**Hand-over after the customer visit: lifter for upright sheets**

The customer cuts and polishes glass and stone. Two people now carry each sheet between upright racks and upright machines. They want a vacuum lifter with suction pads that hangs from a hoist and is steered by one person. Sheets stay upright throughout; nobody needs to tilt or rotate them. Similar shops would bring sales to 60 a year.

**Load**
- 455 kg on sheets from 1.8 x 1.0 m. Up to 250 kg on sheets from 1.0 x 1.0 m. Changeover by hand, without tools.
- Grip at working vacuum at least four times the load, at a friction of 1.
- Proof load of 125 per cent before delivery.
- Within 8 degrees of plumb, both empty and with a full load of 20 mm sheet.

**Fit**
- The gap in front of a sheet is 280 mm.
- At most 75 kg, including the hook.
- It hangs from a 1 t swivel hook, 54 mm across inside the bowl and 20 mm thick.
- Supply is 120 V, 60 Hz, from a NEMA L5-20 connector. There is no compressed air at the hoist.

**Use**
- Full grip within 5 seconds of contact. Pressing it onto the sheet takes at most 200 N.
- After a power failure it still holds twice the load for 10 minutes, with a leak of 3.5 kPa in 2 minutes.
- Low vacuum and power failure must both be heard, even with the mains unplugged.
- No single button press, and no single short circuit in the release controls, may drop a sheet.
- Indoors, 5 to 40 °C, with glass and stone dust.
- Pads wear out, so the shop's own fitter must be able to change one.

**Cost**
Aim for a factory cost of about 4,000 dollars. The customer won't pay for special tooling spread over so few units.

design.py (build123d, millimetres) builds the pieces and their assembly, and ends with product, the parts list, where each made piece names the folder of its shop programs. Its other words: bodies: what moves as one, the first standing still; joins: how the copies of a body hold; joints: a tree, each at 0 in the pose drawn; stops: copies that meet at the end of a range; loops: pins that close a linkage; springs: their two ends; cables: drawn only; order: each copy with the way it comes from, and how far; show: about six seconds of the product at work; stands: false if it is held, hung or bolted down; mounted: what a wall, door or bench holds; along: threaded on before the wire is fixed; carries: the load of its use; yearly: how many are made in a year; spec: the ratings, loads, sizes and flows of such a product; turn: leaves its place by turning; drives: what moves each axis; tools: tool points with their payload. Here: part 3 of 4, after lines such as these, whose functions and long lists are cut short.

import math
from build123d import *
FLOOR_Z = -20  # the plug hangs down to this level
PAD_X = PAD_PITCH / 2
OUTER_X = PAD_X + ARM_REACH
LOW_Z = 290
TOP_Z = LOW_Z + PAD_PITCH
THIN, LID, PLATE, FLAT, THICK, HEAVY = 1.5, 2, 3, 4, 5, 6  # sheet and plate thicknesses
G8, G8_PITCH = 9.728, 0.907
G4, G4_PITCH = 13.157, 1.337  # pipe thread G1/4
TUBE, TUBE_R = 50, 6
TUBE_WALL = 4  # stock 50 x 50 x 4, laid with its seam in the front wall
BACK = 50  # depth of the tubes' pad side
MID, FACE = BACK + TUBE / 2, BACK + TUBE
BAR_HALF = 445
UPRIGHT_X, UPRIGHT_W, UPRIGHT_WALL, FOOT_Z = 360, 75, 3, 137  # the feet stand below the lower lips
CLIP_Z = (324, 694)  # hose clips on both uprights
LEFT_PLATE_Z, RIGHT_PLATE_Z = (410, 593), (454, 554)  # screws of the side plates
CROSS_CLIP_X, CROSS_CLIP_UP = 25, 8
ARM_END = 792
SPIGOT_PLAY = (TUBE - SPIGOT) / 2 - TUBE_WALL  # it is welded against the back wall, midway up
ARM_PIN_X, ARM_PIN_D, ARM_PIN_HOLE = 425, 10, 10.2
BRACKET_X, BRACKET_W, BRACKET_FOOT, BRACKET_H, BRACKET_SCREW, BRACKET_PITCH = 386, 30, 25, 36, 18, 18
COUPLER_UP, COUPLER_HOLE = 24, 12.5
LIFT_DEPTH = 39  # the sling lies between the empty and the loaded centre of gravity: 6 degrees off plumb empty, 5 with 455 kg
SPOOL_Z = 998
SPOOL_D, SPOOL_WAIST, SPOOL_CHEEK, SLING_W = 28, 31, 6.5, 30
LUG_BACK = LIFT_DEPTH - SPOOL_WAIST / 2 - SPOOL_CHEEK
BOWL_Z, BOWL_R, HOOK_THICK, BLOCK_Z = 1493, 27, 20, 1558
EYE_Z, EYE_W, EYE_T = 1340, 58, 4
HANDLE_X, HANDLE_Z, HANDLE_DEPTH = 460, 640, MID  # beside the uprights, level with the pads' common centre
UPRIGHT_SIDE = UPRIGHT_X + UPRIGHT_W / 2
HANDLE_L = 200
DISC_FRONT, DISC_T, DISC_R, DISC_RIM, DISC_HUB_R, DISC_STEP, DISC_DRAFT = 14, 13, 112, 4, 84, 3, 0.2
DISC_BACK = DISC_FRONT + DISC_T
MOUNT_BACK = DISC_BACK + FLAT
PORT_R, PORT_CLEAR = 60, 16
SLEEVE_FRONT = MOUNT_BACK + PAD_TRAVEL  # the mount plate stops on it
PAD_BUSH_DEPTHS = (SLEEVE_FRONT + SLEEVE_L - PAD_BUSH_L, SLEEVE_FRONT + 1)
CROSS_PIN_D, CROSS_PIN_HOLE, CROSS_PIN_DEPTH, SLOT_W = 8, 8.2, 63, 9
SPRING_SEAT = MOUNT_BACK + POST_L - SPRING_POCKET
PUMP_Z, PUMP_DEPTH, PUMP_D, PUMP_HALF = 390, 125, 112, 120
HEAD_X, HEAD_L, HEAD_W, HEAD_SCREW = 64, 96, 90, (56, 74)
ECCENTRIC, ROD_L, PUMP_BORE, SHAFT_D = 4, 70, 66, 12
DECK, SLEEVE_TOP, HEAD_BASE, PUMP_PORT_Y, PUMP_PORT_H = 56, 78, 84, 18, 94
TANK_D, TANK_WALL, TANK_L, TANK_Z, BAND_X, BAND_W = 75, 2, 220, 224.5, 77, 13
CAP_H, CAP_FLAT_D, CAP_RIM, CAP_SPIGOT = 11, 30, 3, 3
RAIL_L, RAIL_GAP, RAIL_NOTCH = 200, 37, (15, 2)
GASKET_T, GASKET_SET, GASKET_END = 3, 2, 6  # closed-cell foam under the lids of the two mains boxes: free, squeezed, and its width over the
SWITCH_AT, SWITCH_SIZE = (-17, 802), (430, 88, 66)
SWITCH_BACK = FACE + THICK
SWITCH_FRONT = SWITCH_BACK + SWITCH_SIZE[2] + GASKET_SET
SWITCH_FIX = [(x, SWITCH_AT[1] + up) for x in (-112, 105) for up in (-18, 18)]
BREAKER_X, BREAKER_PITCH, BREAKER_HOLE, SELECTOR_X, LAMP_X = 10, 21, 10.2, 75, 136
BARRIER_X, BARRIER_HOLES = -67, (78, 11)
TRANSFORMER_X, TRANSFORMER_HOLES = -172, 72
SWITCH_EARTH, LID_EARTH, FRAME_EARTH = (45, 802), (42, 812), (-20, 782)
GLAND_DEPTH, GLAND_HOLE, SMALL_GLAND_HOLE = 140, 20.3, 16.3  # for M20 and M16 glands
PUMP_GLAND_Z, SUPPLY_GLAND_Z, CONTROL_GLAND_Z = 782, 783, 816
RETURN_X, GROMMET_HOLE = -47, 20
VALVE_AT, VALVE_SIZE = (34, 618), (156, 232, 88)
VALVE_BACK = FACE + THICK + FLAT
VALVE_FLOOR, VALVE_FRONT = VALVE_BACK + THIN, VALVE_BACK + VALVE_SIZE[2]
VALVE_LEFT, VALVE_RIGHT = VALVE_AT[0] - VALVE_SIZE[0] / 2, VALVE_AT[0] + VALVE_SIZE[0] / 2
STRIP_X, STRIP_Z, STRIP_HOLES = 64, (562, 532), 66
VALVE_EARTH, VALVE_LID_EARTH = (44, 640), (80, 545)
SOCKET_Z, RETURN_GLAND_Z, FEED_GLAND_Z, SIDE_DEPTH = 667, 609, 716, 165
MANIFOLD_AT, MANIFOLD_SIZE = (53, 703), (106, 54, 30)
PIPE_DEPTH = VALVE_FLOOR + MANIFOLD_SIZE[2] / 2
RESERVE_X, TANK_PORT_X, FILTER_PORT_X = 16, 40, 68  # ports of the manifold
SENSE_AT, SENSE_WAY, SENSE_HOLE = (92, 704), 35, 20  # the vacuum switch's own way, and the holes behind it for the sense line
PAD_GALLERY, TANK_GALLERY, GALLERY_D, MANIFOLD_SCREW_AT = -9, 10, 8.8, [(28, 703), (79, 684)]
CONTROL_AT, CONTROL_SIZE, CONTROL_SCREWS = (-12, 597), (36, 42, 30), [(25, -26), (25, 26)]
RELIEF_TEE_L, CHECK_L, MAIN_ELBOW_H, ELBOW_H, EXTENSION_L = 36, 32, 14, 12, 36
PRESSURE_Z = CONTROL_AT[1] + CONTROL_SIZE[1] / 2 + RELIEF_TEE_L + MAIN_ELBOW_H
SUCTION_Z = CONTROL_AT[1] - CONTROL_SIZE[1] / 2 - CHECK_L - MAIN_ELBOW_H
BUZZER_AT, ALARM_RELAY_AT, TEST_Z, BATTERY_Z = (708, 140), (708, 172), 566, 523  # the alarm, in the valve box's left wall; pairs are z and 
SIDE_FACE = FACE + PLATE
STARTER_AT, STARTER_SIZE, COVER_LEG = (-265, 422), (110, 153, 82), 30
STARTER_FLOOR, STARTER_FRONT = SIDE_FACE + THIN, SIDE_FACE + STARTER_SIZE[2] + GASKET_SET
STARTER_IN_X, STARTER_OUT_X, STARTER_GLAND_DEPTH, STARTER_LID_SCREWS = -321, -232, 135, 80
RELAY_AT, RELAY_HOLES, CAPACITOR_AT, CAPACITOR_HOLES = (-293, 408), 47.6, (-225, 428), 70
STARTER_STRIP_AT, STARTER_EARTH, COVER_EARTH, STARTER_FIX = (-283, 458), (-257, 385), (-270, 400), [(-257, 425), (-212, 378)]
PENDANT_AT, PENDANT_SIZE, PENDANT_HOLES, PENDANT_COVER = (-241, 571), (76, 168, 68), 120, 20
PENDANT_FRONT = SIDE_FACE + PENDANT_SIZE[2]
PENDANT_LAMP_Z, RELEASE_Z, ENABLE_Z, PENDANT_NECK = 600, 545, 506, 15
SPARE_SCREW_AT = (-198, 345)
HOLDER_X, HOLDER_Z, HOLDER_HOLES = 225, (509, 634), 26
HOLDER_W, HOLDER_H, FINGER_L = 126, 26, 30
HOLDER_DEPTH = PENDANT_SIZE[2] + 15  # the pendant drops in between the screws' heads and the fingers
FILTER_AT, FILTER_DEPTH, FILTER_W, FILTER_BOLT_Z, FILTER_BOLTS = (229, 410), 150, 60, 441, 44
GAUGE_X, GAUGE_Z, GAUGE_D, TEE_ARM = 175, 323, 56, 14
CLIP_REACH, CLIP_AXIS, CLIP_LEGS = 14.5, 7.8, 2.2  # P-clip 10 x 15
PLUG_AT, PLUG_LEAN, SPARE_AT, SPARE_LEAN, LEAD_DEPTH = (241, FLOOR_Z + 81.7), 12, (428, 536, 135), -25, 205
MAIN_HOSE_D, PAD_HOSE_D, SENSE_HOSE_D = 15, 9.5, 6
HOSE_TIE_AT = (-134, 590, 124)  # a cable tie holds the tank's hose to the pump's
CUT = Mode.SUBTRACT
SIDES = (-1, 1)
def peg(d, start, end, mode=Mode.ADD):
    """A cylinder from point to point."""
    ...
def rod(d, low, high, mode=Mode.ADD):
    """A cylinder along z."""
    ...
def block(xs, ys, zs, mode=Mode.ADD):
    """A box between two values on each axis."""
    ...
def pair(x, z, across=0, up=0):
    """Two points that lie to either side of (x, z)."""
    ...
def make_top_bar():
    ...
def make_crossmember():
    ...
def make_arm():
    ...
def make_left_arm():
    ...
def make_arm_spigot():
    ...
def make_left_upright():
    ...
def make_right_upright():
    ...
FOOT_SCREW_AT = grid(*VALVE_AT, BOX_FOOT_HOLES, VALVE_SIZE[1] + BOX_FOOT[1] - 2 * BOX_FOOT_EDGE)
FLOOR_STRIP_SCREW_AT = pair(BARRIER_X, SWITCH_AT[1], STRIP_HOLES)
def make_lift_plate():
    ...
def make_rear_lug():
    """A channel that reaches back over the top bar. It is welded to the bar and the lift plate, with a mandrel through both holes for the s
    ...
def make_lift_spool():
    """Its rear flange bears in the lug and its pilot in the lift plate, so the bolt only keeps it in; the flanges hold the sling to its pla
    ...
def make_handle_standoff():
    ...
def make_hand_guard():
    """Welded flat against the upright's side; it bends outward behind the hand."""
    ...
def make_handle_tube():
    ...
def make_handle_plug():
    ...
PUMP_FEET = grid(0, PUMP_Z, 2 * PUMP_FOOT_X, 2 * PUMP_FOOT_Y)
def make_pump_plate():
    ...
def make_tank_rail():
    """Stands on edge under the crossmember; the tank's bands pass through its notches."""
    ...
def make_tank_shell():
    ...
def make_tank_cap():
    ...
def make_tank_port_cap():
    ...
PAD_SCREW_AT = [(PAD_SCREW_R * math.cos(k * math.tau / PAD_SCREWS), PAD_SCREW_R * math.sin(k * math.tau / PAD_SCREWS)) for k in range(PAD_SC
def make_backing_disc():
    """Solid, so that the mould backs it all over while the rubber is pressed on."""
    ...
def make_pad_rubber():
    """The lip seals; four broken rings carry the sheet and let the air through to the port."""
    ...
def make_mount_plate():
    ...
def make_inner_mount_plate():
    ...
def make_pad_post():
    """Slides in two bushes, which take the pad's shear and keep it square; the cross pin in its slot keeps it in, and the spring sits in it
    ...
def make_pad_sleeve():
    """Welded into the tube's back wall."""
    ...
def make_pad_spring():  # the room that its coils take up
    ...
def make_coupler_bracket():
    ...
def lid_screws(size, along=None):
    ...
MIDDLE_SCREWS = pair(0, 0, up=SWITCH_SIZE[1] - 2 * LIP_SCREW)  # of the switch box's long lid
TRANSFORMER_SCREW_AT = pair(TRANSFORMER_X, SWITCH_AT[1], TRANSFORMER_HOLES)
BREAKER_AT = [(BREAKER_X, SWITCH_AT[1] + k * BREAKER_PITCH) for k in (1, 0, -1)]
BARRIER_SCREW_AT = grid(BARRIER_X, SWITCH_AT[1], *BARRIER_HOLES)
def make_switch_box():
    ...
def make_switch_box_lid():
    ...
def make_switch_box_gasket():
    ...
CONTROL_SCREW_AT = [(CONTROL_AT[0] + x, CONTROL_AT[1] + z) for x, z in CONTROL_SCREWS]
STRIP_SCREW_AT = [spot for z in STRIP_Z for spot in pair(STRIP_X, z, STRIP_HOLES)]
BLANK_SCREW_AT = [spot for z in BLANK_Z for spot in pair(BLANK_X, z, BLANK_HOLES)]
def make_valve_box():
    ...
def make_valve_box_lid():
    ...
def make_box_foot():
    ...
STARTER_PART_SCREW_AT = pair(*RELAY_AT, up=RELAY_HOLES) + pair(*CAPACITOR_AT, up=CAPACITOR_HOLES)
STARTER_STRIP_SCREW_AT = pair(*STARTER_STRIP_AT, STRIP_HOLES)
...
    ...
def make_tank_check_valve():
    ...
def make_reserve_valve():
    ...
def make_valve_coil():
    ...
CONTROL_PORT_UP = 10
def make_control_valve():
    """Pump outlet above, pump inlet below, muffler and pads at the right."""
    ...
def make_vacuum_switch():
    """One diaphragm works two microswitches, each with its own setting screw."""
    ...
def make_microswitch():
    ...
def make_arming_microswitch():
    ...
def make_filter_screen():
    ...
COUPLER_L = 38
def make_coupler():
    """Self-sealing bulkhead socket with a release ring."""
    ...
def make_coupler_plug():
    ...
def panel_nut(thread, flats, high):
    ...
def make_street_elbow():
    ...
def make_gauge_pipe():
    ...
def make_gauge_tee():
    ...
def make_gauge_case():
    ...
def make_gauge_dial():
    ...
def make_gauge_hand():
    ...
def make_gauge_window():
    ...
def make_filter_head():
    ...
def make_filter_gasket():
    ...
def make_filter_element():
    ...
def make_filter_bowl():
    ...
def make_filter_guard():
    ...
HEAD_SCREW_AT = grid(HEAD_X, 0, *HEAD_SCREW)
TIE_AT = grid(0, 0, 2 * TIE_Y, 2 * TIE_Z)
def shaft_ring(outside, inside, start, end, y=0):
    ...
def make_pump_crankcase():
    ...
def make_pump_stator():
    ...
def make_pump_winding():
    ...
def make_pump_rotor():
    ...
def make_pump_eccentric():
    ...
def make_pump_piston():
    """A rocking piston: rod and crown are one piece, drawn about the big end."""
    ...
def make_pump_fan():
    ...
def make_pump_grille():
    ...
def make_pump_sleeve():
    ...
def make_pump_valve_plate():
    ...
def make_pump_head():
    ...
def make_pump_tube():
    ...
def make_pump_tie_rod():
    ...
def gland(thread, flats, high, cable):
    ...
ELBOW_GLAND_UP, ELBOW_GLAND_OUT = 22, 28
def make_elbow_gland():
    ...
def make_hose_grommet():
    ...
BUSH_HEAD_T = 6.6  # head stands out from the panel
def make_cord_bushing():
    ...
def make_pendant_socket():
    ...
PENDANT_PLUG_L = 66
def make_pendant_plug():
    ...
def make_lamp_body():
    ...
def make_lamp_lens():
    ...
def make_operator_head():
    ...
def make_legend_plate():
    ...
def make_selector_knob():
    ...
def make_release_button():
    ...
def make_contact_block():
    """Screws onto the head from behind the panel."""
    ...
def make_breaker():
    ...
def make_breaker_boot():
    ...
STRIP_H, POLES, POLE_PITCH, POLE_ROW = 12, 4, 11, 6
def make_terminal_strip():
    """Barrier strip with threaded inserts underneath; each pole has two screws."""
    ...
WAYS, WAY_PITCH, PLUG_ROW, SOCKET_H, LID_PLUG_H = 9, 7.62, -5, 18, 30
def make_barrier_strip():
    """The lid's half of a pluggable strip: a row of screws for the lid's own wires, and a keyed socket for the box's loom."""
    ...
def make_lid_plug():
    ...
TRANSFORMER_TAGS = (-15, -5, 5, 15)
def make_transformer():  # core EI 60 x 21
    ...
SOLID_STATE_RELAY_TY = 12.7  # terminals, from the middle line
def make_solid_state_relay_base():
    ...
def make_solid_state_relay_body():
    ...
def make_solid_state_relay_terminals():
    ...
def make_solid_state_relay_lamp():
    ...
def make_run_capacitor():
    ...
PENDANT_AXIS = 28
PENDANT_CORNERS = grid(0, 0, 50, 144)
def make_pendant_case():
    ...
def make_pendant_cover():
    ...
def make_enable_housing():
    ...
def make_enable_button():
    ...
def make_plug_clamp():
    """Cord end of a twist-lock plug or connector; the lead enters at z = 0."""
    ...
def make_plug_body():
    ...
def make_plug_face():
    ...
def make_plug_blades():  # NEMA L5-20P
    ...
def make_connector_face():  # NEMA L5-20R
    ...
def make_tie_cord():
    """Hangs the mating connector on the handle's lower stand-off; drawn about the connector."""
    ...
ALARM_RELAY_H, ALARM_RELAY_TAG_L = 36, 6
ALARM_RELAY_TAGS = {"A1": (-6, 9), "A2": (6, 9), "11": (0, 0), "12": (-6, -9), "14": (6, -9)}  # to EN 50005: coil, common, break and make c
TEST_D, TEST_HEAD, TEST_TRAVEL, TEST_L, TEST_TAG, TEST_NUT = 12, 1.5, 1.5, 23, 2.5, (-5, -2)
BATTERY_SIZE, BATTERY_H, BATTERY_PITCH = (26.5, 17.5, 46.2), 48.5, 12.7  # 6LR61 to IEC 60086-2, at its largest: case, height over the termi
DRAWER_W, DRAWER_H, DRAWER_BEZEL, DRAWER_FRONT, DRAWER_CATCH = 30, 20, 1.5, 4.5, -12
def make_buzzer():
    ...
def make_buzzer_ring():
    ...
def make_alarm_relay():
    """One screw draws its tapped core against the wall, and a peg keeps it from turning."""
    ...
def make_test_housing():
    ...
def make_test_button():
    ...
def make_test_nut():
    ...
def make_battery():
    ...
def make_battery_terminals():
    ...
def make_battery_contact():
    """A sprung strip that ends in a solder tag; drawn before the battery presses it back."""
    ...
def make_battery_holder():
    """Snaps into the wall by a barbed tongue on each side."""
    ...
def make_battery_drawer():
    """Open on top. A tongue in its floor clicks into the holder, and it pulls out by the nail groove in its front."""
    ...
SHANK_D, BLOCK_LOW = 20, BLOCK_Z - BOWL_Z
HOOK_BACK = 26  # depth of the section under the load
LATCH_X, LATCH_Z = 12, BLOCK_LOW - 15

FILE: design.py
def make_hook_block():
    with BuildPart() as swivel:
        rod(70, BLOCK_LOW, BLOCK_LOW + 44)
        fillet(swivel.edges().filter_by(GeomType.CIRCLE), 14)
        rod(SHANK_D + 0.2, BLOCK_LOW, BLOCK_LOW + 16, CUT)
        rod(32.2, BLOCK_LOW + 16, BLOCK_LOW + 28.2, CUT)
    return swivel.part


def make_hook():
    """Sections as (angle round the bowl, radius of the inside, depth, thickness)."""
    rows = [(25, 29, 8, 9), (0, 27, 11, 12), (-30, 27, 17, 16), (-60, 27, 23, 19), (-90, 27, 26, 20), (-120, 27, 26, 20), (-150, 27, 26, 20), (-180, 27, 25, 20), (-205, 27, 23, 20), (-225, 29, 22, 20)]
    with BuildPart() as hook:
        for angle, inside, depth, thick in rows:
            out = Vector(math.cos(math.radians(angle)), 0, math.sin(math.radians(angle)))
            with BuildSketch(Plane(out * (inside + depth / 2), x_dir=out, z_dir=(out.Z, 0, -out.X))):
                Ellipse(depth / 2, thick / 2)
        for x, z, lean in ((-15, 42, 42), (-4, 55, 30), (0, BLOCK_LOW - 3, 10)):
            with BuildSketch(Plane((x, 0, z), x_dir=(-math.cos(math.radians(lean)), 0, math.sin(math.radians(lean))), z_dir=(math.sin(math.radians(lean)), 0, math.cos(math.radians(lean))))):
                Ellipse(11, HOOK_THICK / 2)
        loft()
        rod(28, BLOCK_LOW - 10, BLOCK_LOW - 0.2)
        rod(SHANK_D, BLOCK_LOW - 1, BLOCK_LOW + 16)
        rod(32, BLOCK_LOW + 16, BLOCK_LOW + 28)
        block((6, LATCH_X + 4), (-3, 3), (LATCH_Z - 4, BLOCK_LOW - 9))
        peg(3, (LATCH_X, -3, LATCH_Z), (LATCH_X, 3, LATCH_Z), CUT)
    return hook.part


def make_hook_latch():
    with BuildPart() as latch:
        with BuildSketch(Plane.XZ):
            Polygon((LATCH_X - 3, LATCH_Z + 4), (LATCH_X + 6, LATCH_Z + 4), (26, 17), (21, 16), (5, LATCH_Z - 18), (5, LATCH_Z - 8), align=None)
        extrude(amount=5, both=True)
        peg(3, (LATCH_X, -6, LATCH_Z), (LATCH_X, 6, LATCH_Z))
        add(make_hook(), mode=CUT)
    return latch.part


def make_sling():
    """A round sling in a basket hitch, drawn about the spool."""
    top = EYE_Z - SPOOL_Z
    with BuildPart() as sling:
        with BuildSketch():
            with Locations((SPOOL_D / 2 + 5, 0)):
                RectangleRounded(10, SLING_W, 2)
        revolve(axis=Axis.Y, revolution_arc=180)
        for side in SIDES:
            for z, x, thick, wide in ((0, SPOOL_D / 2 + 5, 10, SLING_W), (top / 2, 20, 14, SLING_W), (top, 15, 24, 28)):
                with BuildSketch(Plane.XY.offset(z)):
                    with Locations((side * x, 0)):
                        RectangleRounded(thick, wide, 2 + 4 * z / top)
            loft()
    return sling.part


def make_sling_eyes():
    """Both eyes lie side by side in the hook, in their wear sleeve."""
    low, under, half, top = EYE_Z - BOWL_Z, -BOWL_R - HOOK_BACK / 2, HOOK_THICK / 2 + 0.5, -8
    with BuildPart() as eyes:
        with BuildSketch(Plane.YZ):
            Polygon((-14, low), (14, low), (half + EYE_T, under), (half + EYE_T, top), (-half - EYE_T, top), (-half - EYE_T, under), align=None)
            Polygon((14 - EYE_T, low + EYE_T), (half, under), (-half, under), (EYE_T - 14, low + EYE_T), align=None, mode=CUT)
        extrude(amount=EYE_W / 2, both=True)
        with BuildSketch(Plane.XY):
            with Locations((BOWL_R + HOOK_BACK - 0.2, 0)):
                RectangleRounded(2 * HOOK_BACK, 2 * half, 6)
        revolve(axis=Axis.Y, mode=CUT)
        peg(2 * (BOWL_R - EYE_T), (0, -HOOK_THICK, 0), (0, HOOK_THICK, 0), CUT)
        for side in SIDES:  # the crease between the two eyes
            peg(4, (0, side * 14.5, low - 1), (0, side * (half + EYE_T + 0.5), under), CUT)
    return eyes.part


# ---------------------------------------------------------------- Places
RIGHT, LEFT, IN, OUT, ABOVE, BELOW = (1, 0, 0), (-1, 0, 0), (0, 1, 0), (0, -1, 0), (0, 0, 1), (0, 0, -1)


def spot(x, z, depth):
    return Vector(x, -depth, z - FLOOR_Z)


def aim(x, z, depth, z_way, x_way=None):
    return Location(Plane(spot(x, z, depth), x_dir=x_way or (OUT if z_way[0] else RIGHT), z_dir=z_way))


def front(x, z, depth, turn=0):
    """Facing the operator."""
    return aim(x, z, depth, OUT) * Rotation(0, 0, turn)


def back(x, z, depth):
    return aim(x, z, depth, IN)


def fronts(points, depth):
    return [front(x, z, depth) for x, z in points]


def backs(points, depth):
    return [back(x, z, depth) for x, z in points]


def leaning(x, z, lean):
    return Location(spot(x, z, LEAD_DEPTH), (0, -lean, 0))


def behind(place, thick=THIN):
    """The far side of the wall on which something stands."""
    return place * Location((0, 0, -thick), (180, 0, 0))


PAD_AT = [(-OUTER_X, TOP_Z), (-PAD_X, TOP_Z), (PAD_X, TOP_Z), (OUTER_X, TOP_Z), (-PAD_X, LOW_Z), (PAD_X, LOW_Z)]
PADS = [front(x, z, 0, 0 if z == TOP_Z else 180) for x, z in PAD_AT]
PAD_PORTS = [pad * Pos(0, PORT_R, DISC_BACK) for pad in PADS]
ARM_ELBOWS = [PAD_PORTS[0] * Rotation(0, 0, -25), PAD_PORTS[3] * Rotation(0, 0, 205)]
PAD_TEES = [*PAD_PORTS[1:3], *(port * Location((0, 0, EXTENSION_L), (0, 0, 180)) for port in PAD_PORTS[4:])]
BAR_TOP, CROSS_UNDER = TOP_Z + TUBE / 2, LOW_Z - TUBE / 2
HANDLE_ENDS = [place for side in SIDES for place in (aim(side * HANDLE_X, HANDLE_Z + HANDLE_L / 2, HANDLE_DEPTH, ABOVE, (0, side, 0)),
                                                     aim(side * HANDLE_X, HANDLE_Z - HANDLE_L / 2, HANDLE_DEPTH, BELOW, (0, -side, 0)))]
HANDLES = [aim(side * HANDLE_X, HANDLE_Z, HANDLE_DEPTH, ABOVE) for side in SIDES]
HAND_GUARDS = [front(side * UPRIGHT_SIDE, HANDLE_Z, HANDLE_DEPTH, 90 - 90 * side) for side in SIDES]
ARM_PINS = [front(side * ARM_PIN_X, TOP_Z, FACE) for side in SIDES]
BRACKETS = [aim(side * BRACKET_X, BAR_TOP, MID, ABOVE, (side, 0, 0)) for side in SIDES]
BRACKET_SEATS = [place * Pos(x, y, PLATE) for place in BRACKETS for x, y in pair(-BRACKET_SCREW, 0, up=BRACKET_PITCH)]
COUPLERS = [aim(side * BRACKET_X, BAR_TOP + COUPLER_UP, MID, (side, 0, 0)) for side in SIDES]
COUPLER_PLUGS = [place * Pos(0, 0, COUPLER_L) for place in COUPLERS]
HOSE_CLIPS = [*(front(side * UPRIGHT_X, z, FACE, 90 - 90 * side) for side in SIDES for z in CLIP_Z), *(front(side * CROSS_CLIP_X, LOW_Z + CROSS_CLIP_UP, FACE, 90) for side in SIDES),
              front(-UPRIGHT_X, LEFT_PLATE_Z[1], SIDE_FACE, 180)]
CLIP_LOOPS = [clip * Pos(-CLIP_REACH, 0, 0) for clip in HOSE_CLIPS]
RING_TEE = front(0, LOW_Z + CROSS_CLIP_UP - CLIP_REACH, FACE + CLIP_AXIS)
BOWL = Location(spot(0, BOWL_Z, LIFT_DEPTH))

PUMP = front(0, PUMP_Z, PUMP_DEPTH)
PUMP_HALVES = [PUMP, PUMP * Rotation(0, 0, 180)]
PISTONS = [half * Location((HEAD_X, ECCENTRIC, 0), (math.degrees(math.asin(ECCENTRIC / ROD_L)), 0, 0)) for half in PUMP_HALVES]
HEAD_END, HEAD_DEPTH = HEAD_X + HEAD_L / 2, PUMP_DEPTH + PUMP_PORT_H
PUMP_EXTENSION = aim(-HEAD_END, PUMP_Z - PUMP_PORT_Y, HEAD_DEPTH, LEFT)
MANIFOLD_UNDER, MANIFOLD_TOP = MANIFOLD_AT[1] - MANIFOLD_SIZE[1] / 2, MANIFOLD_AT[1] + MANIFOLD_SIZE[1] / 2
MANIFOLD = front(*MANIFOLD_AT, PIPE_DEPTH)
CONTROL = front(*CONTROL_AT, VALVE_FLOOR)
RELIEF_TEE = aim(CONTROL_AT[0], CONTROL_AT[1] + CONTROL_SIZE[1] / 2, PIPE_DEPTH, ABOVE, OUT)
CHECK_VALVE = aim(CONTROL_AT[0], CONTROL_AT[1] - CONTROL_SIZE[1] / 2, PIPE_DEPTH, BELOW)
RESERVE_VALVE, TANK_CHECK = aim(RESERVE_X, MANIFOLD_UNDER, PIPE_DEPTH, BELOW, OUT), aim(TANK_PORT_X, MANIFOLD_UNDER, PIPE_DEPTH, BELOW)
VACUUM_SWITCH = aim(SENSE_AT[0], MANIFOLD_UNDER, PIPE_DEPTH, BELOW, IN)
SENSE_BARB = back(*SENSE_AT, VALVE_FLOOR)
COILS = [RESERVE_VALVE * Pos(0, 0, 6), CONTROL * Pos(0, 0, CONTROL_SIZE[2])]
CONTROL_PORTS = [aim(CONTROL_AT[0] + CONTROL_SIZE[0] / 2, CONTROL_AT[1] + side * CONTROL_PORT_UP, PIPE_DEPTH, RIGHT) for side in SIDES]
HOSE_BARBS = [aim(FILTER_PORT_X, MANIFOLD_UNDER, PIPE_DEPTH, BELOW), CONTROL_PORTS[0]]
MAIN_ELBOWS = [aim(-HEAD_END, PUMP_Z + PUMP_PORT_Y, HEAD_DEPTH, LEFT, (0, 0.3, 1)), aim(-HEAD_END - EXTENSION_L, PUMP_Z - PUMP_PORT_Y, HEAD_DEPTH, LEFT, (0, 0.6, 1)),
               aim(CONTROL_AT[0], PRESSURE_Z - MAIN_ELBOW_H, PIPE_DEPTH, ABOVE, LEFT), aim(CONTROL_AT[0], SUCTION_Z + MAIN_ELBOW_H, PIPE_DEPTH, BELOW, LEFT)]
HOSE_CLAMPS = [elbow * Location((MAIN_BARB_TIP - 9, 0, MAIN_ELBOW_H), (turn, 0, 0)) for elbow, turn in zip(MAIN_ELBOWS, (0, 0, 0, 180))]
HOSE_TIE = aim(*HOSE_TIE_AT, BELOW, OUT)
FILTER = Location(spot(*FILTER_AT, FILTER_DEPTH))
GAUGE = front(GAUGE_X, GAUGE_Z, FILTER_DEPTH + TEE_ARM)
TANK_ELBOW = aim(-TANK_L / 2 - CAP_H, TANK_Z, MID, LEFT, (0, -0.8, 0.6))
MANIFOLD_ELBOWS = [aim(TANK_PORT_X, MANIFOLD_TOP, PIPE_DEPTH, ABOVE, OUT), aim(FILTER_PORT_X, MANIFOLD_TOP, PIPE_DEPTH, ABOVE)]
FILTER_ELBOWS = [aim(FILTER_AT[0] + FILTER_W / 2, FILTER_AT[1], FILTER_DEPTH, RIGHT, ABOVE), aim(GAUGE_X, GAUGE_Z - TEE_ARM, FILTER_DEPTH, BELOW, LEFT)]

SWITCH_BOX, VALVE_BOX, STARTER_BOX = front(*SWITCH_AT, SWITCH_BACK), front(*VALVE_AT, VALVE_BACK), front(*STARTER_AT, SIDE_FACE, 90)
BOXES = [(SWITCH_BOX, SWITCH_SIZE, lid_screws(SWITCH_SIZE) + MIDDLE_SCREWS, GASKET_SET), (VALVE_BOX, VALVE_SIZE, lid_screws(VALVE_SIZE), 0),
         (STARTER_BOX, STARTER_SIZE, lid_screws(STARTER_SIZE, STARTER_LID_SCREWS), GASKET_SET)]
LIP_SEATS = [box * Pos(u, v, size[2]) for box, size, screws, _ in BOXES for u, v in screws]
LID_SEATS = [box * Pos(u, v, size[2] + gap) for box, size, screws, gap in BOXES for u, v in screws]
SWITCH_ENDS = [SWITCH_AT[0] + side * SWITCH_SIZE[0] / 2 for side in SIDES]
PENDANT = front(*PENDANT_AT, SIDE_FACE)
GLANDS = [aim(SWITCH_ENDS[0], PUMP_GLAND_Z, GLAND_DEPTH, LEFT), aim(SWITCH_ENDS[1], CONTROL_GLAND_Z, GLAND_DEPTH, RIGHT), aim(VALVE_LEFT, RETURN_GLAND_Z, SIDE_DEPTH, LEFT)]
PENDANT_GLAND = aim(PENDANT_AT[0], PENDANT_AT[1] + PENDANT_SIZE[1] / 2 + PENDANT_NECK, SIDE_FACE + PENDANT_AXIS, ABOVE)
SUPPLY_GRIP = aim(SWITCH_ENDS[1], SUPPLY_GLAND_Z, GLAND_DEPTH, RIGHT)
FEED_GLAND = aim(VALVE_RIGHT, FEED_GLAND_Z, SIDE_DEPTH, RIGHT)
ELBOW_GLANDS = [aim(x, STARTER_AT[1] + side * STARTER_SIZE[0] / 2, STARTER_GLAND_DEPTH, (0, 0, side), OUT) for side, x in ((1, STARTER_IN_X), (-1, STARTER_OUT_X))]
SOCKET = aim(VALVE_LEFT, SOCKET_Z, SIDE_DEPTH, LEFT)
BUZZER, TEST = aim(VALVE_LEFT, *BUZZER_AT, LEFT), aim(VALVE_LEFT, TEST_Z, SIDE_DEPTH, LEFT, ABOVE)
ALARM_RELAY_SEAT, BATTERY_HOLDER = aim(VALVE_LEFT, *ALARM_RELAY_AT, LEFT), aim(VALVE_LEFT, BATTERY_Z, SIDE_DEPTH, LEFT)
ALARM_RELAY, BATTERY = behind(ALARM_RELAY_SEAT), behind(BATTERY_HOLDER, DRAWER_FRONT)
BATTERY_CONTACTS = [BATTERY_HOLDER * Pos(side * BATTERY_PITCH / 2, 0, 0) for side in SIDES]
HOSE_GROMMETS = [aim(VALVE_LEFT, z, PIPE_DEPTH, LEFT) for z in (PRESSURE_Z, SUCTION_Z)]
RETURN_BUSHING = aim(RETURN_X, SWITCH_AT[1] - SWITCH_SIZE[1] / 2, GLAND_DEPTH, BELOW)
LAMPS = [front(LAMP_X, SWITCH_AT[1], SWITCH_FRONT + LID), front(PENDANT_AT[0], PENDANT_LAMP_Z, PENDANT_FRONT)]
SELECTOR = front(SELECTOR_X, SWITCH_AT[1], SWITCH_FRONT + LID + 1)
RELEASE = front(PENDANT_AT[0], RELEASE_Z, PENDANT_FRONT)
ENABLE = front(PENDANT_AT[0], ENABLE_Z, PENDANT_FRONT)
CONTACTS = [front(SELECTOR_X, SWITCH_AT[1], SWITCH_FRONT), RELEASE * Pos(0, 0, -LID)]
BREAKERS = fronts(BREAKER_AT, SWITCH_FRONT)
BARRIER = back(BARRIER_X, SWITCH_AT[1], SWITCH_FRONT)
STRIPS = [*(front(STRIP_X, z, VALVE_FLOOR) for z in STRIP_Z), front(*STARTER_STRIP_AT, STARTER_FLOOR), front(BARRIER_X, SWITCH_AT[1], SWITCH_BACK + THIN)]
TRANSFORMER = front(TRANSFORMER_X, SWITCH_AT[1], SWITCH_BACK + THIN)
RELAY, CAPACITOR = front(*RELAY_AT, STARTER_FLOOR, -90), front(*CAPACITOR_AT, STARTER_FLOOR)
EARTH_STUDS = [front(*SWITCH_EARTH, SWITCH_BACK), front(*STARTER_EARTH, SIDE_FACE), front(*VALVE_EARTH, VALVE_BACK), back(*COVER_EARTH, STARTER_FRONT + THIN)]
LID_STUDS = [back(*LID_EARTH, SWITCH_FRONT + LID), back(*VALVE_LID_EARTH, VALVE_FRONT + LID)]
# Each earth wire has its own tag, on bare metal under a lock washer. Switch, starter and valve box; their three lids; the frame's screw.
EARTH_SEATS = [*(stud * Pos(0, 0, THIN) for stud in EARTH_STUDS), *(stud * Pos(0, 0, LID) for stud in LID_STUDS), front(*FRAME_EARTH, SWITCH_BACK + THIN)]
TAG_TURNS = [(0, 90, 180, 250), (105, 60, 0), (90, -90), (-90,), (90,), (-90,), (0, 90, 180)]
EARTH_TAGS = [[seat * Location((0, 0, k * TAG_T), (0, 0, turn)) for k, turn in enumerate(turns)] for seat, turns in zip(EARTH_SEATS, TAG_TURNS)]
EARTH_WASHERS = [seat * Pos(0, 0, len(turns) * TAG_T) for seat, turns in zip(EARTH_SEATS, TAG_TURNS)]
PLUG = leaning(*PLUG_AT, PLUG_LEAN)
SPARE = Location(spot(*SPARE_AT)) * Rotation(0, 0, -90) * Rotation(0, -SPARE_LEAN, 0)  # hangs in front of the right handle's lower stand-off


def copies(piece, places):
    return [place * piece for place in places]


if __name__ == "__main__":
    assembly = Compound(children=[
        BOWL * make_hook_block(),  # Hook block
        BOWL * make_hook(),  # Hook
        BOWL * make_hook_latch(),  # Hook latch
        BOWL * make_sling_eyes(),  # Sling eyes
        Location(spot(0, SPOOL_Z, LIFT_DEPTH)) * make_sling(),  # Sling
        front(0, TOP_Z, MID) * make_top_bar(),  # Top bar
        front(0, LOW_Z, MID) * make_crossmember(),  # Crossmember
        front(-UPRIGHT_X, FOOT_Z, MID) * make_left_upright(),  # Left upright
        front(UPRIGHT_X, FOOT_Z, MID) * make_right_upright(),  # Right upright
        front(0, SPOOL_Z, FACE) * make_lift_plate(),  # Lift plate
        front(0, SPOOL_Z, LUG_BACK) * make_rear_lug(),  # Rear lug
        front(0, SPOOL_Z, LUG_BACK) * make_lift_spool(),  # Lift spool
        front(0, SPOOL_Z, FACE + THICK) * make_lift_washer(),  # Lift washer
        front(0, SPOOL_Z, FACE + THICK + LARGE_WASHER_T) * make_hex_bolt(10, 25),  # Lift bolt
        front(0, PUMP_Z, BACK - FLAT) * make_pump_plate(),  # Pump plate
        *copies(make_foot_plug(), [aim(side * UPRIGHT_X, FOOT_Z, MID, BELOW) for side in SIDES]),  # Foot plug
        *copies(make_rivet_nut(UPRIGHT_WALL), fronts([(side * UPRIGHT_X, z) for side, plate in zip(SIDES, (LEFT_PLATE_Z, RIGHT_PLATE_Z)) for z in (*CLIP_Z, *plate)], FACE)),  # Rivet nut
        *copies(make_rivet_nut(TUBE_WALL), HOSE_CLIPS[4:6]),  # Long rivet nut
        *copies(make_handle_standoff(), HANDLE_ENDS),  # Handle standoff
        *copies(make_hand_guard(), HAND_GUARDS),  # Hand guard
        *copies(make_handle_tube(), HANDLES),  # Handle tube
        *copies(make_handle_plug(), HANDLE_ENDS),  # Handle plug
        *copies(make_grip(), HANDLES),  # Grip
        *copies(make_countersunk_screw(6, 20), [end * Pos(0, 0, HEAVY) for end in HANDLE_ENDS]),  # Handle screw
        front(OUTER_X, TOP_Z, MID) * make_arm(),  # Arm
        front(-OUTER_X, TOP_Z, MID) * make_left_arm(),  # Left arm
        *copies(make_arm_spigot(), [front(side * BAR_HALF, TOP_Z, MID - SPIGOT_PLAY, 90 - 90 * side) for side in SIDES]),  # Arm spigot
        *copies(make_arm_plug(), [aim(side * ARM_END, TOP_Z, MID, (side, 0, 0)) for side in SIDES]),  # Arm plug
        *copies(make_arm_pin(), ARM_PINS),  # Arm pin
        *copies(make_pin_ball(), [pin * Pos(*BALL_AT) for pin in ARM_PINS]),  # Pin ball
        *copies(make_pin_ring(), ARM_PINS),  # Pin ring
        *copies(make_pad_rubber(), PADS),  # Pad rubber
        *copies(make_backing_disc(), PADS),  # Backing disc
        *copies(make_filter_screen(), [pad * Pos(0, PORT_R, DISC_FRONT) for pad in PADS]),  # Filter screen
        *copies(make_mount_plate(), [PADS[k] * Pos(0, 0, DISC_BACK) for k in (0, 3, 4, 5)]),  # Mount plate
        *copies(make_inner_mount_plate(), [PADS[k] * Pos(0, 0, DISC_BACK) for k in (1, 2)]),  # Inner mount plate
        *copies(make_pan_screw(5, 12), [pad * Pos(x, y, MOUNT_BACK) for pad in PADS for x, y in PAD_SCREW_AT]),  # Pad screw
        *copies(make_pad_post(), [pad * Pos(0, 0, MOUNT_BACK) for pad in PADS]),  # Pad post
        *copies(make_post_washer(), backs(PAD_AT, DISC_BACK)),  # Post washer
        *copies(make_button_screw(8, 16), backs(PAD_AT, DISC_BACK - LARGE_WASHER_T)),  # Post screw
        *copies(make_pad_sleeve(), fronts(PAD_AT, SLEEVE_FRONT)),  # Pad sleeve
        *copies(make_pad_bush(), [front(x, z, depth) for x, z in PAD_AT for depth in PAD_BUSH_DEPTHS]),  # Pad bush
        *copies(make_cross_pin(), [aim(x, z + TUBE / 2 - CROSS_PIN_L, CROSS_PIN_DEPTH, ABOVE) for x, z in PAD_AT]),  # Cross pin
        *copies(make_pad_spring(), fronts(PAD_AT, SPRING_SEAT)),  # Pad spring
        *copies(make_pad_extension(), PAD_PORTS[4:]),  # Pad extension
        *copies(make_pad_tee(), [PAD_TEES[k] for k in (0, 2, 3)]),  # Pad tee
        PAD_TEES[1] * make_pad_cross(),  # Pad cross
        *copies(make_hose_elbow(), [*ARM_ELBOWS, TANK_ELBOW, *FILTER_ELBOWS]),  # Hose elbow
        *copies(make_banjo_elbow(), MANIFOLD_ELBOWS),  # Banjo elbow
        *copies(make_coupler_bracket(), BRACKETS),  # Coupler bracket
        *copies(make_pan_screw(4, 6), fronts(SWITCH_FIX, SWITCH_BACK + THIN)),  # Short screw
        *copies(make_coupler(), COUPLERS),  # Coupler
        *copies(panel_nut(12, 16, 4), [behind(place, PLATE) for place in COUPLERS]),  # Coupler nut
        *copies(make_coupler_plug(), COUPLER_PLUGS),  # Coupler plug
        *copies(make_p_clip_band(), CLIP_LOOPS),  # Hose clip
        *copies(make_p_clip_liner(), CLIP_LOOPS),  # Clip liner
        *copies(make_pan_screw(6, 16), [*(clip * Pos(0, 0, CLIP_LEGS) for clip in HOSE_CLIPS), front(-UPRIGHT_X, LEFT_PLATE_Z[0], SIDE_FACE), *fronts([(UPRIGHT_X, z) for z in RIGHT_PLATE_Z], SIDE_FACE)]),  # Frame screw
        RING_TEE * make_ring_tee(),  # Ring tee
        *copies(make_tank_rail(), [front(0, CROSS_UNDER, MID + RAIL_GAP / 2), front(0, CROSS_UNDER, MID - RAIL_GAP / 2 - PLATE)]),  # Tank rail
        aim(0, TANK_Z, MID, RIGHT) * make_tank_shell(),  # Tank shell
        aim(TANK_L / 2, TANK_Z, MID, RIGHT) * make_tank_cap(),  # Tank cap
        aim(-TANK_L / 2, TANK_Z, MID, LEFT) * make_tank_port_cap(),  # Tank port cap
        *copies(make_tank_band(), [aim(side * BAND_X, TANK_Z, MID, LEFT) for side in SIDES]),  # Tank band
        *copies(make_pump_crankcase(), PUMP_HALVES),  # Pump crankcase
        PUMP * make_pump_stator(),  # Pump stator
        *copies(make_pump_winding(), PUMP_HALVES),  # Pump winding
        *copies(make_pump_tie_rod(), [PUMP * Pos(0, y, z) for y, z in TIE_AT]),  # Pump tie rod
        PUMP * make_pump_rotor(),  # Pump rotor
        *copies(shaft_ring(28, 17.7, 41, 49), PUMP_HALVES),  # Shaft bearing outer
        *copies(shaft_ring(17.5, SHAFT_D, 41, 49), PUMP_HALVES),  # Shaft bearing inner
        *copies(make_pump_eccentric(), PUMP_HALVES),  # Pump eccentric
        *copies(shaft_ring(47, 32.6, -6, 6), PISTONS),  # Rod bearing outer
        *copies(shaft_ring(32.4, 25, -6, 6), PISTONS),  # Rod bearing inner
        *copies(make_pump_piston(), PISTONS),  # Pump piston
        *copies(make_pump_fan(), PUMP_HALVES),  # Pump fan
        *copies(make_pump_grille(), PUMP_HALVES),  # Pump grille
        *copies(make_pump_sleeve(), PUMP_HALVES),  # Pump sleeve
        *copies(make_pump_valve_plate(), PUMP_HALVES),  # Pump valve plate
        *copies(make_pump_head(), PUMP_HALVES),  # Pump head
        *copies(make_pan_screw(5, 45), [half * Pos(x, y, HEAD_BASE + 8) for half in PUMP_HALVES for x, y in HEAD_SCREW_AT]),  # Pump head bolt
        *copies(make_pump_tube(), [PUMP * Pos(0, side * PUMP_PORT_Y, PUMP_PORT_H) for side in SIDES]),  # Pump tube
        *copies(screw_plug(G4), [aim(HEAD_END, PUMP_Z + side * PUMP_PORT_Y, HEAD_DEPTH, RIGHT) for side in SIDES]),  # Pump port plug
        *copies(make_pump_buffer(), fronts(PUMP_FEET, BACK)),  # Pump buffer
        *copies(make_nut(6, True), backs(PUMP_FEET, BACK - FLAT)),  # Buffer nut
        PUMP_EXTENSION * make_pump_extension(),  # Pump extension
        *copies(make_main_elbow(), MAIN_ELBOWS),  # Main elbow
        *copies(make_hose_clamp(), HOSE_CLAMPS),  # Hose clamp
        HOSE_TIE * make_cable_tie(),  # Cable tie
        VALVE_BOX * make_valve_box(),  # Valve box
        *copies(make_box_foot(), [front(VALVE_AT[0], VALVE_AT[1] + side * VALVE_SIZE[1] / 2, FACE + THICK, 90 - 90 * side) for side in SIDES]),  # Box foot
        *copies(make_pan_screw(5, 10), fronts(FOOT_SCREW_AT, VALVE_BACK)),  # Foot screw
        front(*VALVE_AT, VALVE_FRONT) * make_valve_box_lid(),  # Valve box lid
        MANIFOLD * make_manifold(),  # Manifold
        *copies(screw_plug(G8), [MANIFOLD * Location(Plane(mouth, z_dir=-Vector(way))) for mouth, way, _ in GALLERY_PORTS]),  # Gallery plug
        *copies(make_cap_screw(4, 35), fronts(MANIFOLD_SCREW_AT, VALVE_FLOOR + MANIFOLD_SIZE[2])),  # Manifold screw
        RESERVE_VALVE * make_reserve_valve(),  # Reserve valve
        TANK_CHECK * make_tank_check_valve(),  # Tank check valve
        *copies(make_nose_seal(), [valve * Pos(0, 0, SEAL_AT) for valve in (RESERVE_VALVE, TANK_CHECK)]),  # Nose seal
        VACUUM_SWITCH * make_vacuum_switch(),  # Vacuum switch
        VACUUM_SWITCH * make_microswitch(),  # Microswitch
        VACUUM_SWITCH * make_arming_microswitch(),  # Arming microswitch
        CONTROL * make_control_valve(),  # Control valve
        COILS[0] * make_valve_coil(),  # Reserve coil
        COILS[1] * make_valve_coil(),  # Control coil
        RELIEF_TEE * make_relief_tee(),  # Relief tee
        RELIEF_TEE * Location((TEE_ARM, 0, RELIEF_TEE_L / 2), (0, 90, 0)) * make_relief_valve(),  # Relief valve
        CHECK_VALVE * make_check_valve(),  # Check valve
        CONTROL_PORTS[1] * make_muffler(),  # Muffler
        *copies(make_hose_barb(), HOSE_BARBS),  # Hose barb
        SENSE_BARB * make_sense_barb(),  # Sense barb
        *copies(make_hose_grommet(), HOSE_GROMMETS),  # Hose grommet
        SOCKET * make_pendant_socket(),  # Pendant socket
        SOCKET * make_pendant_plug(),  # Pendant plug
        *copies(make_terminal_strip(), STRIPS),  # Terminal strip
        BUZZER * make_buzzer(),  # Buzzer
        BUZZER * make_buzzer_ring(),  # Buzzer ring
        behind(BUZZER) * panel_nut(22, 25, 3),  # Buzzer nut
        ALARM_RELAY * make_alarm_relay(),  # Alarm relay
        TEST * make_test_housing(),  # Test housing
        TEST * make_test_button(),  # Test button
        TEST * Pos(0, 0, -THIN - TEST_NUT[1]) * make_test_nut(),  # Test nut
        BATTERY_HOLDER * make_battery_holder(),  # Battery holder
        *copies(make_battery_contact(), BATTERY_CONTACTS),  # Battery contact
        BATTERY_HOLDER * make_battery_drawer(),  # Battery drawer
        BATTERY * make_battery(),  # Battery
        BATTERY * make_battery_terminals(),  # Battery terminals
        SWITCH_BOX * make_switch_box(),  # Switch box
        front(*SWITCH_AT, SWITCH_FRONT) * make_switch_box_lid(),  # Switch box lid
        front(*SWITCH_AT, SWITCH_FRONT - GASKET_T) * make_switch_box_gasket(),  # Switch box gasket
        TRANSFORMER * make_transformer(),  # Transformer
        BARRIER * make_barrier_strip(),  # Barrier strip
        BARRIER * make_lid_plug(),  # Lid plug
        *copies(make_pan_screw(3, 8), fronts(BARRIER_SCREW_AT, SWITCH_FRONT + LID)),  # Barrier screw
        *copies(make_breaker(), BREAKERS),  # Breaker
        *copies(make_breaker_boot(), fronts(BREAKER_AT[:2], SWITCH_FRONT + LID)),  # Clear boot
        front(*BREAKER_AT[2], SWITCH_FRONT + LID) * make_breaker_boot(),  # Black boot
        SELECTOR * Pos(0, 0, -1) * make_legend_plate(),  # Legend plate
        SELECTOR * make_operator_head(),  # Selector head
        SELECTOR * make_selector_knob(),  # Selector knob
        CONTACTS[0] * make_contact_block(),  # Selector contacts
        CONTACTS[1] * make_contact_block(),  # Release contacts
        *copies(make_lamp_body(), LAMPS),  # Lamp body
        *copies(make_lamp_lens(), LAMPS),  # Lamp lens
        *copies(panel_nut(22, 27, 5), [behind(lamp, LID) for lamp in LAMPS]),  # Lamp nut
        *copies(gland(20, 27, 29, 8.2), [*GLANDS, PENDANT_GLAND]),  # Gland
        SUPPLY_GRIP * gland(20, 25, 34, 8.2),  # Supply grip
        FEED_GLAND * gland(16, 18, 18, 7.2),  # Feed gland
        *copies(make_elbow_gland(), ELBOW_GLANDS),  # Elbow gland
        *copies(panel_nut(20, 24, 5), [behind(place) for place in (*GLANDS, SUPPLY_GRIP, SOCKET, *ELBOW_GLANDS)]),  # Gland nut
        behind(FEED_GLAND) * panel_nut(16, 19, 4),  # Feed gland nut
        RETURN_BUSHING * make_cord_bushing(),  # Cord bushing
        *copies(make_clinch_nut(4), [*(behind(seat) for seat in LIP_SEATS), *backs(TRANSFORMER_SCREW_AT, SWITCH_BACK), *backs(MANIFOLD_SCREW_AT + CONTROL_SCREW_AT, VALVE_BACK),
                                     *backs(STARTER_PART_SCREW_AT, FACE), *backs(BLANK_SCREW_AT, VALVE_FRONT)]),  # Clinch nut
        *copies(make_clinch_nut(5), backs(LEFT_SCREW_AT + HOLDER_SCREW_AT, FACE)),  # Plate nut
        *copies(make_clinch_nut(6), backs(FILTER_BOLT_AT, FACE)),  # Filter nut
        *copies(make_pan_screw(4, 10), [seat * Pos(0, 0, LID) for seat in LID_SEATS[:10]]),  # Lid screw
        *copies(make_pan_screw(4, 8), [*(seat * Pos(0, 0, THIN) for seat in LID_SEATS[10:]), *fronts(BLANK_SCREW_AT, VALVE_FRONT + LID),
                                       *fronts(CONTROL_SCREW_AT, VALVE_FLOOR + PLATE), *(seat * Pos(0, 0, WASHER_T) for seat in BRACKET_SEATS),
                                       *backs(STRIP_SCREW_AT, VALVE_BACK), *backs(FLOOR_STRIP_SCREW_AT, SWITCH_BACK), ALARM_RELAY_SEAT * Pos(0, 0, WASHER_T)]),  # Small screw
        *copies(make_pan_screw(4, 10), fronts(STARTER_PART_SCREW_AT, STARTER_FLOOR + PLATE)),  # Relay screw
        *copies(make_pan_screw(4, 6), fronts(TRANSFORMER_SCREW_AT, SWITCH_BACK + THIN + 1.5)),  # Transformer screw
        *copies(make_earth_stud(), EARTH_STUDS),  # Earth stud
        *copies(make_earth_stud(), LID_STUDS),  # Lid stud
        *copies(make_earth_tag(), [tag for tags in EARTH_TAGS for tag in tags]),  # Earth tag
        *copies(make_lock_washer(), [*EARTH_WASHERS, *BRACKET_SEATS, ALARM_RELAY_SEAT]),  # Lock washer
        *copies(make_nut(4), [washer * Pos(0, 0, WASHER_T) for washer in EARTH_WASHERS[:-1]]),  # Earth nut
        EARTH_WASHERS[-1] * Pos(0, 0, WASHER_T) * make_pan_screw(4, 10),  # Earth screw
        front(*LEFT_ORIGIN, FACE) * make_left_plate(),  # Left plate
        STARTER_BOX * make_starter_box(),  # Starter box
        front(*STARTER_AT, STARTER_FRONT, 90) * make_starter_cover(),  # Starter cover
        front(*STARTER_AT, STARTER_FRONT - GASKET_T, 90) * make_starter_gasket(),  # Starter gasket
        RELAY * make_solid_state_relay_base(),  # Relay base
        RELAY * make_solid_state_relay_body(),  # Motor relay
        RELAY * make_solid_state_relay_terminals(),  # Relay terminals

        RELAY * make_solid_state_relay_lamp(),  # Relay lamp
        CAPACITOR * make_run_capacitor(),  # Run capacitor
        *copies(make_pan_screw(4, 10), backs(STARTER_STRIP_SCREW_AT, FACE)),  # Strip screw
        PENDANT * make_pendant_case(),  # Pendant case
        PENDANT * make_pendant_cover(),  # Pendant cover
        *copies(make_pan_screw(4, 25), [PENDANT * Pos(x, y, PENDANT_SIZE[2] - 4) for x, y in PENDANT_CORNERS]),  # Pendant screw
        RELEASE * make_operator_head(),  # Release head
        RELEASE * make_release_button(),  # Release button
        ENABLE * make_enable_housing(),  # Enable housing
        ENABLE * make_enable_button(),  # Enable button
        behind(ENABLE, LID) * panel_nut(16, 19, 4),  # Enable nut
        front(*RIGHT_ORIGIN, FACE) * make_right_plate(),  # Right plate
        *copies(make_holder_clip(), [front(HOLDER_X, z, SIDE_FACE) for z in HOLDER_Z]),  # Holder clip
        front(HOLDER_X, HOLDER_Z[0], SIDE_FACE + PLATE) * make_holder_ledge(),  # Holder ledge
        front(HOLDER_X, HOLDER_Z[1], SIDE_FACE + PLATE) * make_holder_tab(),  # Holder tab
        *copies(make_holder_liner(), [aim(HOLDER_X + side * (HOLDER_W / 2 - PLATE), z, SIDE_FACE + HOLDER_DEPTH / 2, (-side, 0, 0)) for z in HOLDER_Z for side in SIDES]),  # Holder liner
        *copies(make_pan_screw(5, 12), [*fronts(HOLDER_SCREW_AT, SIDE_FACE + 2 * PLATE), *backs(PENDANT_SCREW_AT, FACE)]),  # Holder screw
        *copies(make_pan_screw(5, 8), [*fronts(STARTER_FIX, STARTER_FLOOR), front(*SPARE_SCREW_AT, SIDE_FACE)]),  # Plate screw
        FILTER * make_filter_head(),  # Filter head
        FILTER * make_filter_gasket(),  # Filter gasket
        FILTER * make_filter_element(),  # Filter element
        FILTER * make_filter_bowl(),  # Filter bowl
        FILTER * make_filter_guard(),  # Filter guard
        *copies(make_hex_bolt(6, 10), fronts(FILTER_BOLT_AT, SIDE_FACE + LID)),  # Filter bolt
        aim(FILTER_AT[0] - FILTER_W / 2, FILTER_AT[1], FILTER_DEPTH, LEFT, BELOW) * make_street_elbow(),  # Street elbow
        aim(GAUGE_X, GAUGE_Z + TEE_ARM, FILTER_DEPTH, ABOVE) * make_gauge_pipe(),  # Gauge pipe
        front(GAUGE_X, GAUGE_Z, FILTER_DEPTH) * make_gauge_tee(),  # Gauge tee
        GAUGE * make_gauge_case(),  # Gauge case
        GAUGE * make_gauge_dial(),  # Gauge dial
        GAUGE * make_gauge_hand(),  # Gauge hand
        GAUGE * make_gauge_window(),  # Gauge window
        PLUG * make_plug_clamp(),  # Plug clamp
        PLUG * make_plug_body(),  # Plug body
        PLUG * make_plug_face(),  # Plug face
        PLUG * make_plug_blades(),  # Plug blades
        SPARE * make_plug_clamp(),  # Connector clamp
        SPARE * make_plug_body(),  # Connector body
        SPARE * make_connector_face(),  # Connector face
        SPARE * make_tie_cord(),  # Tie cord
    ])


# ---------------------------------------------------------------- Hoses, cables and wires
def end(place, point, way=ABOVE, body="frame"):
    """A point of a placed piece, with the direction in which a hose or wire leaves it."""
    at = (place * Pos(*point)).position
    return body, at, (place * Pos(*(Vector(point) + Vector(way)))).position - at


def against(stop):
    return stop[0], stop[1], -stop[2]


def run(d, finish, *stops):
    """A run between two ends, through ends of other pieces and through plain places (x, z, depth)."""
    stops = [*stops[:-1], against(stops[-1])]
    points = [stop[1] if isinstance(stop[0], str) else spot(*stop) for stop in stops]
    through = []
    for k, stop in enumerate(stops):
        fixed = isinstance(stop[0], str)
        way = stop[2] if fixed else (points[k] - points[k - 1]).normalized() + (points[k + 1] - points[k]).normalized()
        through.append([stop[0] if fixed else "frame", [round(v, 2) for v in points[k]], [round(v, 3) for v in way.normalized()]])
    return {"d": d, "finish": finish, "through": through}


def tail(place, side=1, body="frame"):
    return end(place, (side * (BARB_TIP - 12), 0, ELBOW_H), (side, 0, 0), body)


def main_tail(place):
    return end(place, (MAIN_BARB_TIP - 16, 0, MAIN_ELBOW_H), RIGHT)


def clamped(number):
    """A main hose lies straight on its tail, under its clamp."""
    return [main_tail(MAIN_ELBOWS[number]), end(HOSE_CLAMPS[number], (0, 0, 0), RIGHT)]


def in_clip(number, way):
    return "frame", end(CLIP_LOOPS[number], (0, 0, CLIP_AXIS))[1], Vector(way)


def mouth(place, out):
    return end(place, (0, 0, out))


def inside(place):
    """Where a cable's sheath ends behind its gland."""
    return end(place, (0, 0, -9), BELOW)


def pole(strip, number, row):
    return end(STRIPS[strip], ((number - (POLES + 1) / 2) * POLE_PITCH, row * POLE_ROW, STRIP_H))


def barrier(number):
    return end(BARRIER, ((number - (WAYS + 1) / 2) * WAY_PITCH, POLE_ROW, STRIP_H))


def lid_plug(number):
    return end(BARRIER, ((number - (WAYS + 1) / 2) * WAY_PITCH, PLUG_ROW, LID_PLUG_H - 1))


def breaker(number, side):
    return end(BREAKERS[number], (side * 9, 0, -40), BELOW)


def contact(number, side):
    return end(CONTACTS[number], (0, side * 13, -40), BELOW)


def lamp(number, side):
    return end(LAMPS[number], (side * 6, 0, -40), BELOW)


def winding(number):
    return end(TRANSFORMER, (31, TRANSFORMER_TAGS[number], 30), RIGHT)


def coil(number, side):
    return end(COILS[number], (24, side * 5, 15), RIGHT)


def relay(x, y):
    return end(RELAY, (-y * (RELAY_HOLES / 2 + 0.5), x * SOLID_STATE_RELAY_TY, 18))


def alarm_relay(tag):
    return end(ALARM_RELAY, (*ALARM_RELAY_TAGS[tag], ALARM_RELAY_H + ALARM_RELAY_TAG_L))


def earth(point, tag=0):
    return end(EARTH_TAGS[point][tag], (16, 0, 2.1), RIGHT)


def hose(*stops):
    """Bore 6.2, stretched over barbs of 7; the vacuum draws it tighter."""
    return run(PAD_HOSE_D, "#a01828 plastic", *stops)


def main_hose(*stops):
    return run(MAIN_HOSE_D, "#d8cfae plastic", *stops)


def lead(d, *stops):
    return run(d, "black rubber", *stops)


def wire(colour, *stops):
    return run(2.2, f"{colour} plastic", *stops)


def alarm_wire(colour, *stops):
    return run(1.6, f"{colour} plastic", *stops)


def ring_hoses(side):
    """From the tee in the middle to the lower pad, up to the upper pad, and through the coupler to the arm's pad."""
    k = (side + 1) // 2
    upper, lower, outer = f"pad {2 + k}", f"pad {5 + k}", f"pad {1 + 3 * k}"
    hand = ("left", "right")[k]
    return [
        hose(end(RING_TEE, (side * 10, 0, 0), (side, 0, 0)), in_clip(4 + k, (side, 0, 0)), (side * 110, 270, 112), (side * 190, 242, 96), tail(PAD_TEES[2 + k], -side, lower)),
        hose(tail(PAD_TEES[2 + k], side, lower), (side * 322, 244, 103), (side * 333, 282, 117), in_clip(2 * k, ABOVE), (side * 358, 365, 113), (side * 380, 460, 118), (side * 376, 580, 120), (side * 355, 658, 112),
             in_clip(2 * k + 1, ABOVE), (side * 322, 738, 109), (side * 268, 775, 110), (side * 248, 830, 118), (side * 222, 871, 111), (side * 213, 883, 66), tail(PAD_TEES[k], -side, upper)),
        hose(tail(PAD_TEES[k], side, upper), end(COUPLERS[k], (0, 0, -14), BELOW)),
        hose(end(COUPLER_PLUGS[k], (0, 0, 10), ABOVE, f"{hand} hose plug"), (f"{hand} arm", spot(side * 570, 856, 54), Vector(side, 0.15, 0)), tail(ARM_ELBOWS[k], 1, outer))]


COIL_AT, COIL_R = (-160, 628), 39  # the pendant's lead is wound up twice
PENDANT_COIL = [(COIL_AT[0] + COIL_R * math.cos(math.radians(60 - 45 * k)), COIL_AT[1] + COIL_R * math.sin(math.radians(60 - 45 * k)), 140 + 1.3 * k) for k in range(1, 16)]

SENSE_TAIL = end(PAD_TEES[1], (0, BARB_TIP - 12, ELBOW_H), IN, "pad 3")
HOSES = [
    *ring_hoses(-1), *ring_hoses(1),
    hose(end(RING_TEE, (0, 0, 10)), (30, 290, 162), tail(FILTER_ELBOWS[1])),
    hose(tail(FILTER_ELBOWS[0]), (296, 470, 148), (350, 540, 138), (372, 615, 132), (352, 685, 128), (288, 732, 124), (190, 743, 126), tail(MANIFOLD_ELBOWS[1])),
    hose(tail(MANIFOLD_ELBOWS[0]), (34, 745, 178), (-2, 756, 202), (-50, 738, 186), (-88, 702, 148), (-122, 650, 122), mouth(HOSE_TIE, 0), (-138, 520, 118), (-134, 430, 120), (-133, 310, 120), (-133, 266, 114), tail(TANK_ELBOW)),
    hose(mouth(HOSE_BARBS[0], 10), (FILTER_PORT_X, 630, PIPE_DEPTH), (FILTER_PORT_X - 12, 599, PIPE_DEPTH), mouth(HOSE_BARBS[1], 10)),
    run(SENSE_HOSE_D, "black plastic", SENSE_TAIL, (255, 922, 40), (232, 925, 40), (200, 895, 40), (172, 850, 40), (150, 800, 42), (115, 745, 52), mouth(SENSE_BARB, 10)),
    main_hose(*clamped(2), mouth(HOSE_GROMMETS[0], 6), (-112, 644, 134), end(HOSE_TIE, (HOSE_SPAN, 0, 0)), (-146, 520, 172), against(clamped(0)[1]), clamped(0)[0]),
    main_hose(*clamped(3), mouth(HOSE_GROMMETS[1], 6), (-110, 508, 138), (-154, 450, 174), against(clamped(1)[1]), clamped(1)[0])]

ELBOW_MOUTHS = [end(place, (ELBOW_GLAND_OUT, 0, ELBOW_GLAND_UP), RIGHT) for place in ELBOW_GLANDS]
ELBOW_INSIDES = [end(place, (0, 0, ELBOW_GLAND_UP), RIGHT) for place in ELBOW_GLANDS]
LEADS = [
    lead(8, against(inside(SUPPLY_GRIP)), mouth(SUPPLY_GRIP, 36), (276, 758, 160), (303, 680, 192), (316, 510, LEAD_DEPTH), (311, 370, 220), (298, 255, 236), (268, 198, 232), (242, 140, 214), mouth(PLUG, 0)),
    run(11, "steel", mouth(SUPPLY_GRIP, 36), (276, 758, 160), against(("frame", spot(303, 680, 192), Vector(0.2, -0.23, -0.95)))),  # the grip's mesh sleeve
    lead(8, against(inside(GLANDS[0])), mouth(GLANDS[0], 30), (-306, 752, 128), (-330, 680, 116), in_clip(6, BELOW), (-358, 559, 123), (-364, 538, 187), (-339, 511, 195), against(ELBOW_MOUTHS[0]), ELBOW_INSIDES[0]),
    lead(8, ELBOW_INSIDES[1], ELBOW_MOUTHS[1], (-205, 336, 192), (-160, 360, 171), (-140, 420, 140), (-105, 468, 136), (-48, 480, 128), end(PUMP, (-12, PUMP_D / 2 + 3, 0), IN)),
    lead(7, against(inside(GLANDS[1])), mouth(GLANDS[1], 30), (252, 790, 168), (236, 738, 172), (180, 716, SIDE_DEPTH), against(mouth(FEED_GLAND, 19)), against(inside(FEED_GLAND))),
    lead(7, against(inside(GLANDS[2])), mouth(GLANDS[2], 30), (-102, 638, 146), (-94, 686, 134), (-61, 724, 138), against(mouth(RETURN_BUSHING, BUSH_HEAD_T + 1)), against(inside(RETURN_BUSHING))),
    lead(7, against(inside(PENDANT_GLAND)), mouth(PENDANT_GLAND, 30), (-212, 724, 132), (-165, 695, 136), *PENDANT_COIL, mouth(SOCKET, PENDANT_PLUG_L))]

SUPPLY, TO_STARTER, TO_VALVES, FROM_VALVES = inside(SUPPLY_GRIP), inside(GLANDS[0]), inside(GLANDS[1]), inside(RETURN_BUSHING)
STARTER_IN, STARTER_OUT = (end(place, (0, 0, ELBOW_GLAND_UP - 4), BELOW) for place in ELBOW_GLANDS)
VALVES_IN, VALVES_OUT, SOCKET_PINS, PENDANT_IN = inside(FEED_GLAND), inside(GLANDS[2]), end(SOCKET, (0, 0, -10), BELOW), inside(PENDANT_GLAND)
SWITCH_COMMON, SWITCH_OPEN = (end(VACUUM_SWITCH, (x, 0, 75)) for x in (-29, -10))
ENABLE_TAGS = [end(ENABLE, (side * 4, 0, -34), BELOW) for side in SIDES]
CAPACITOR_TAGS = [end(CAPACITOR, (0, side * 12, 52)) for side in SIDES]
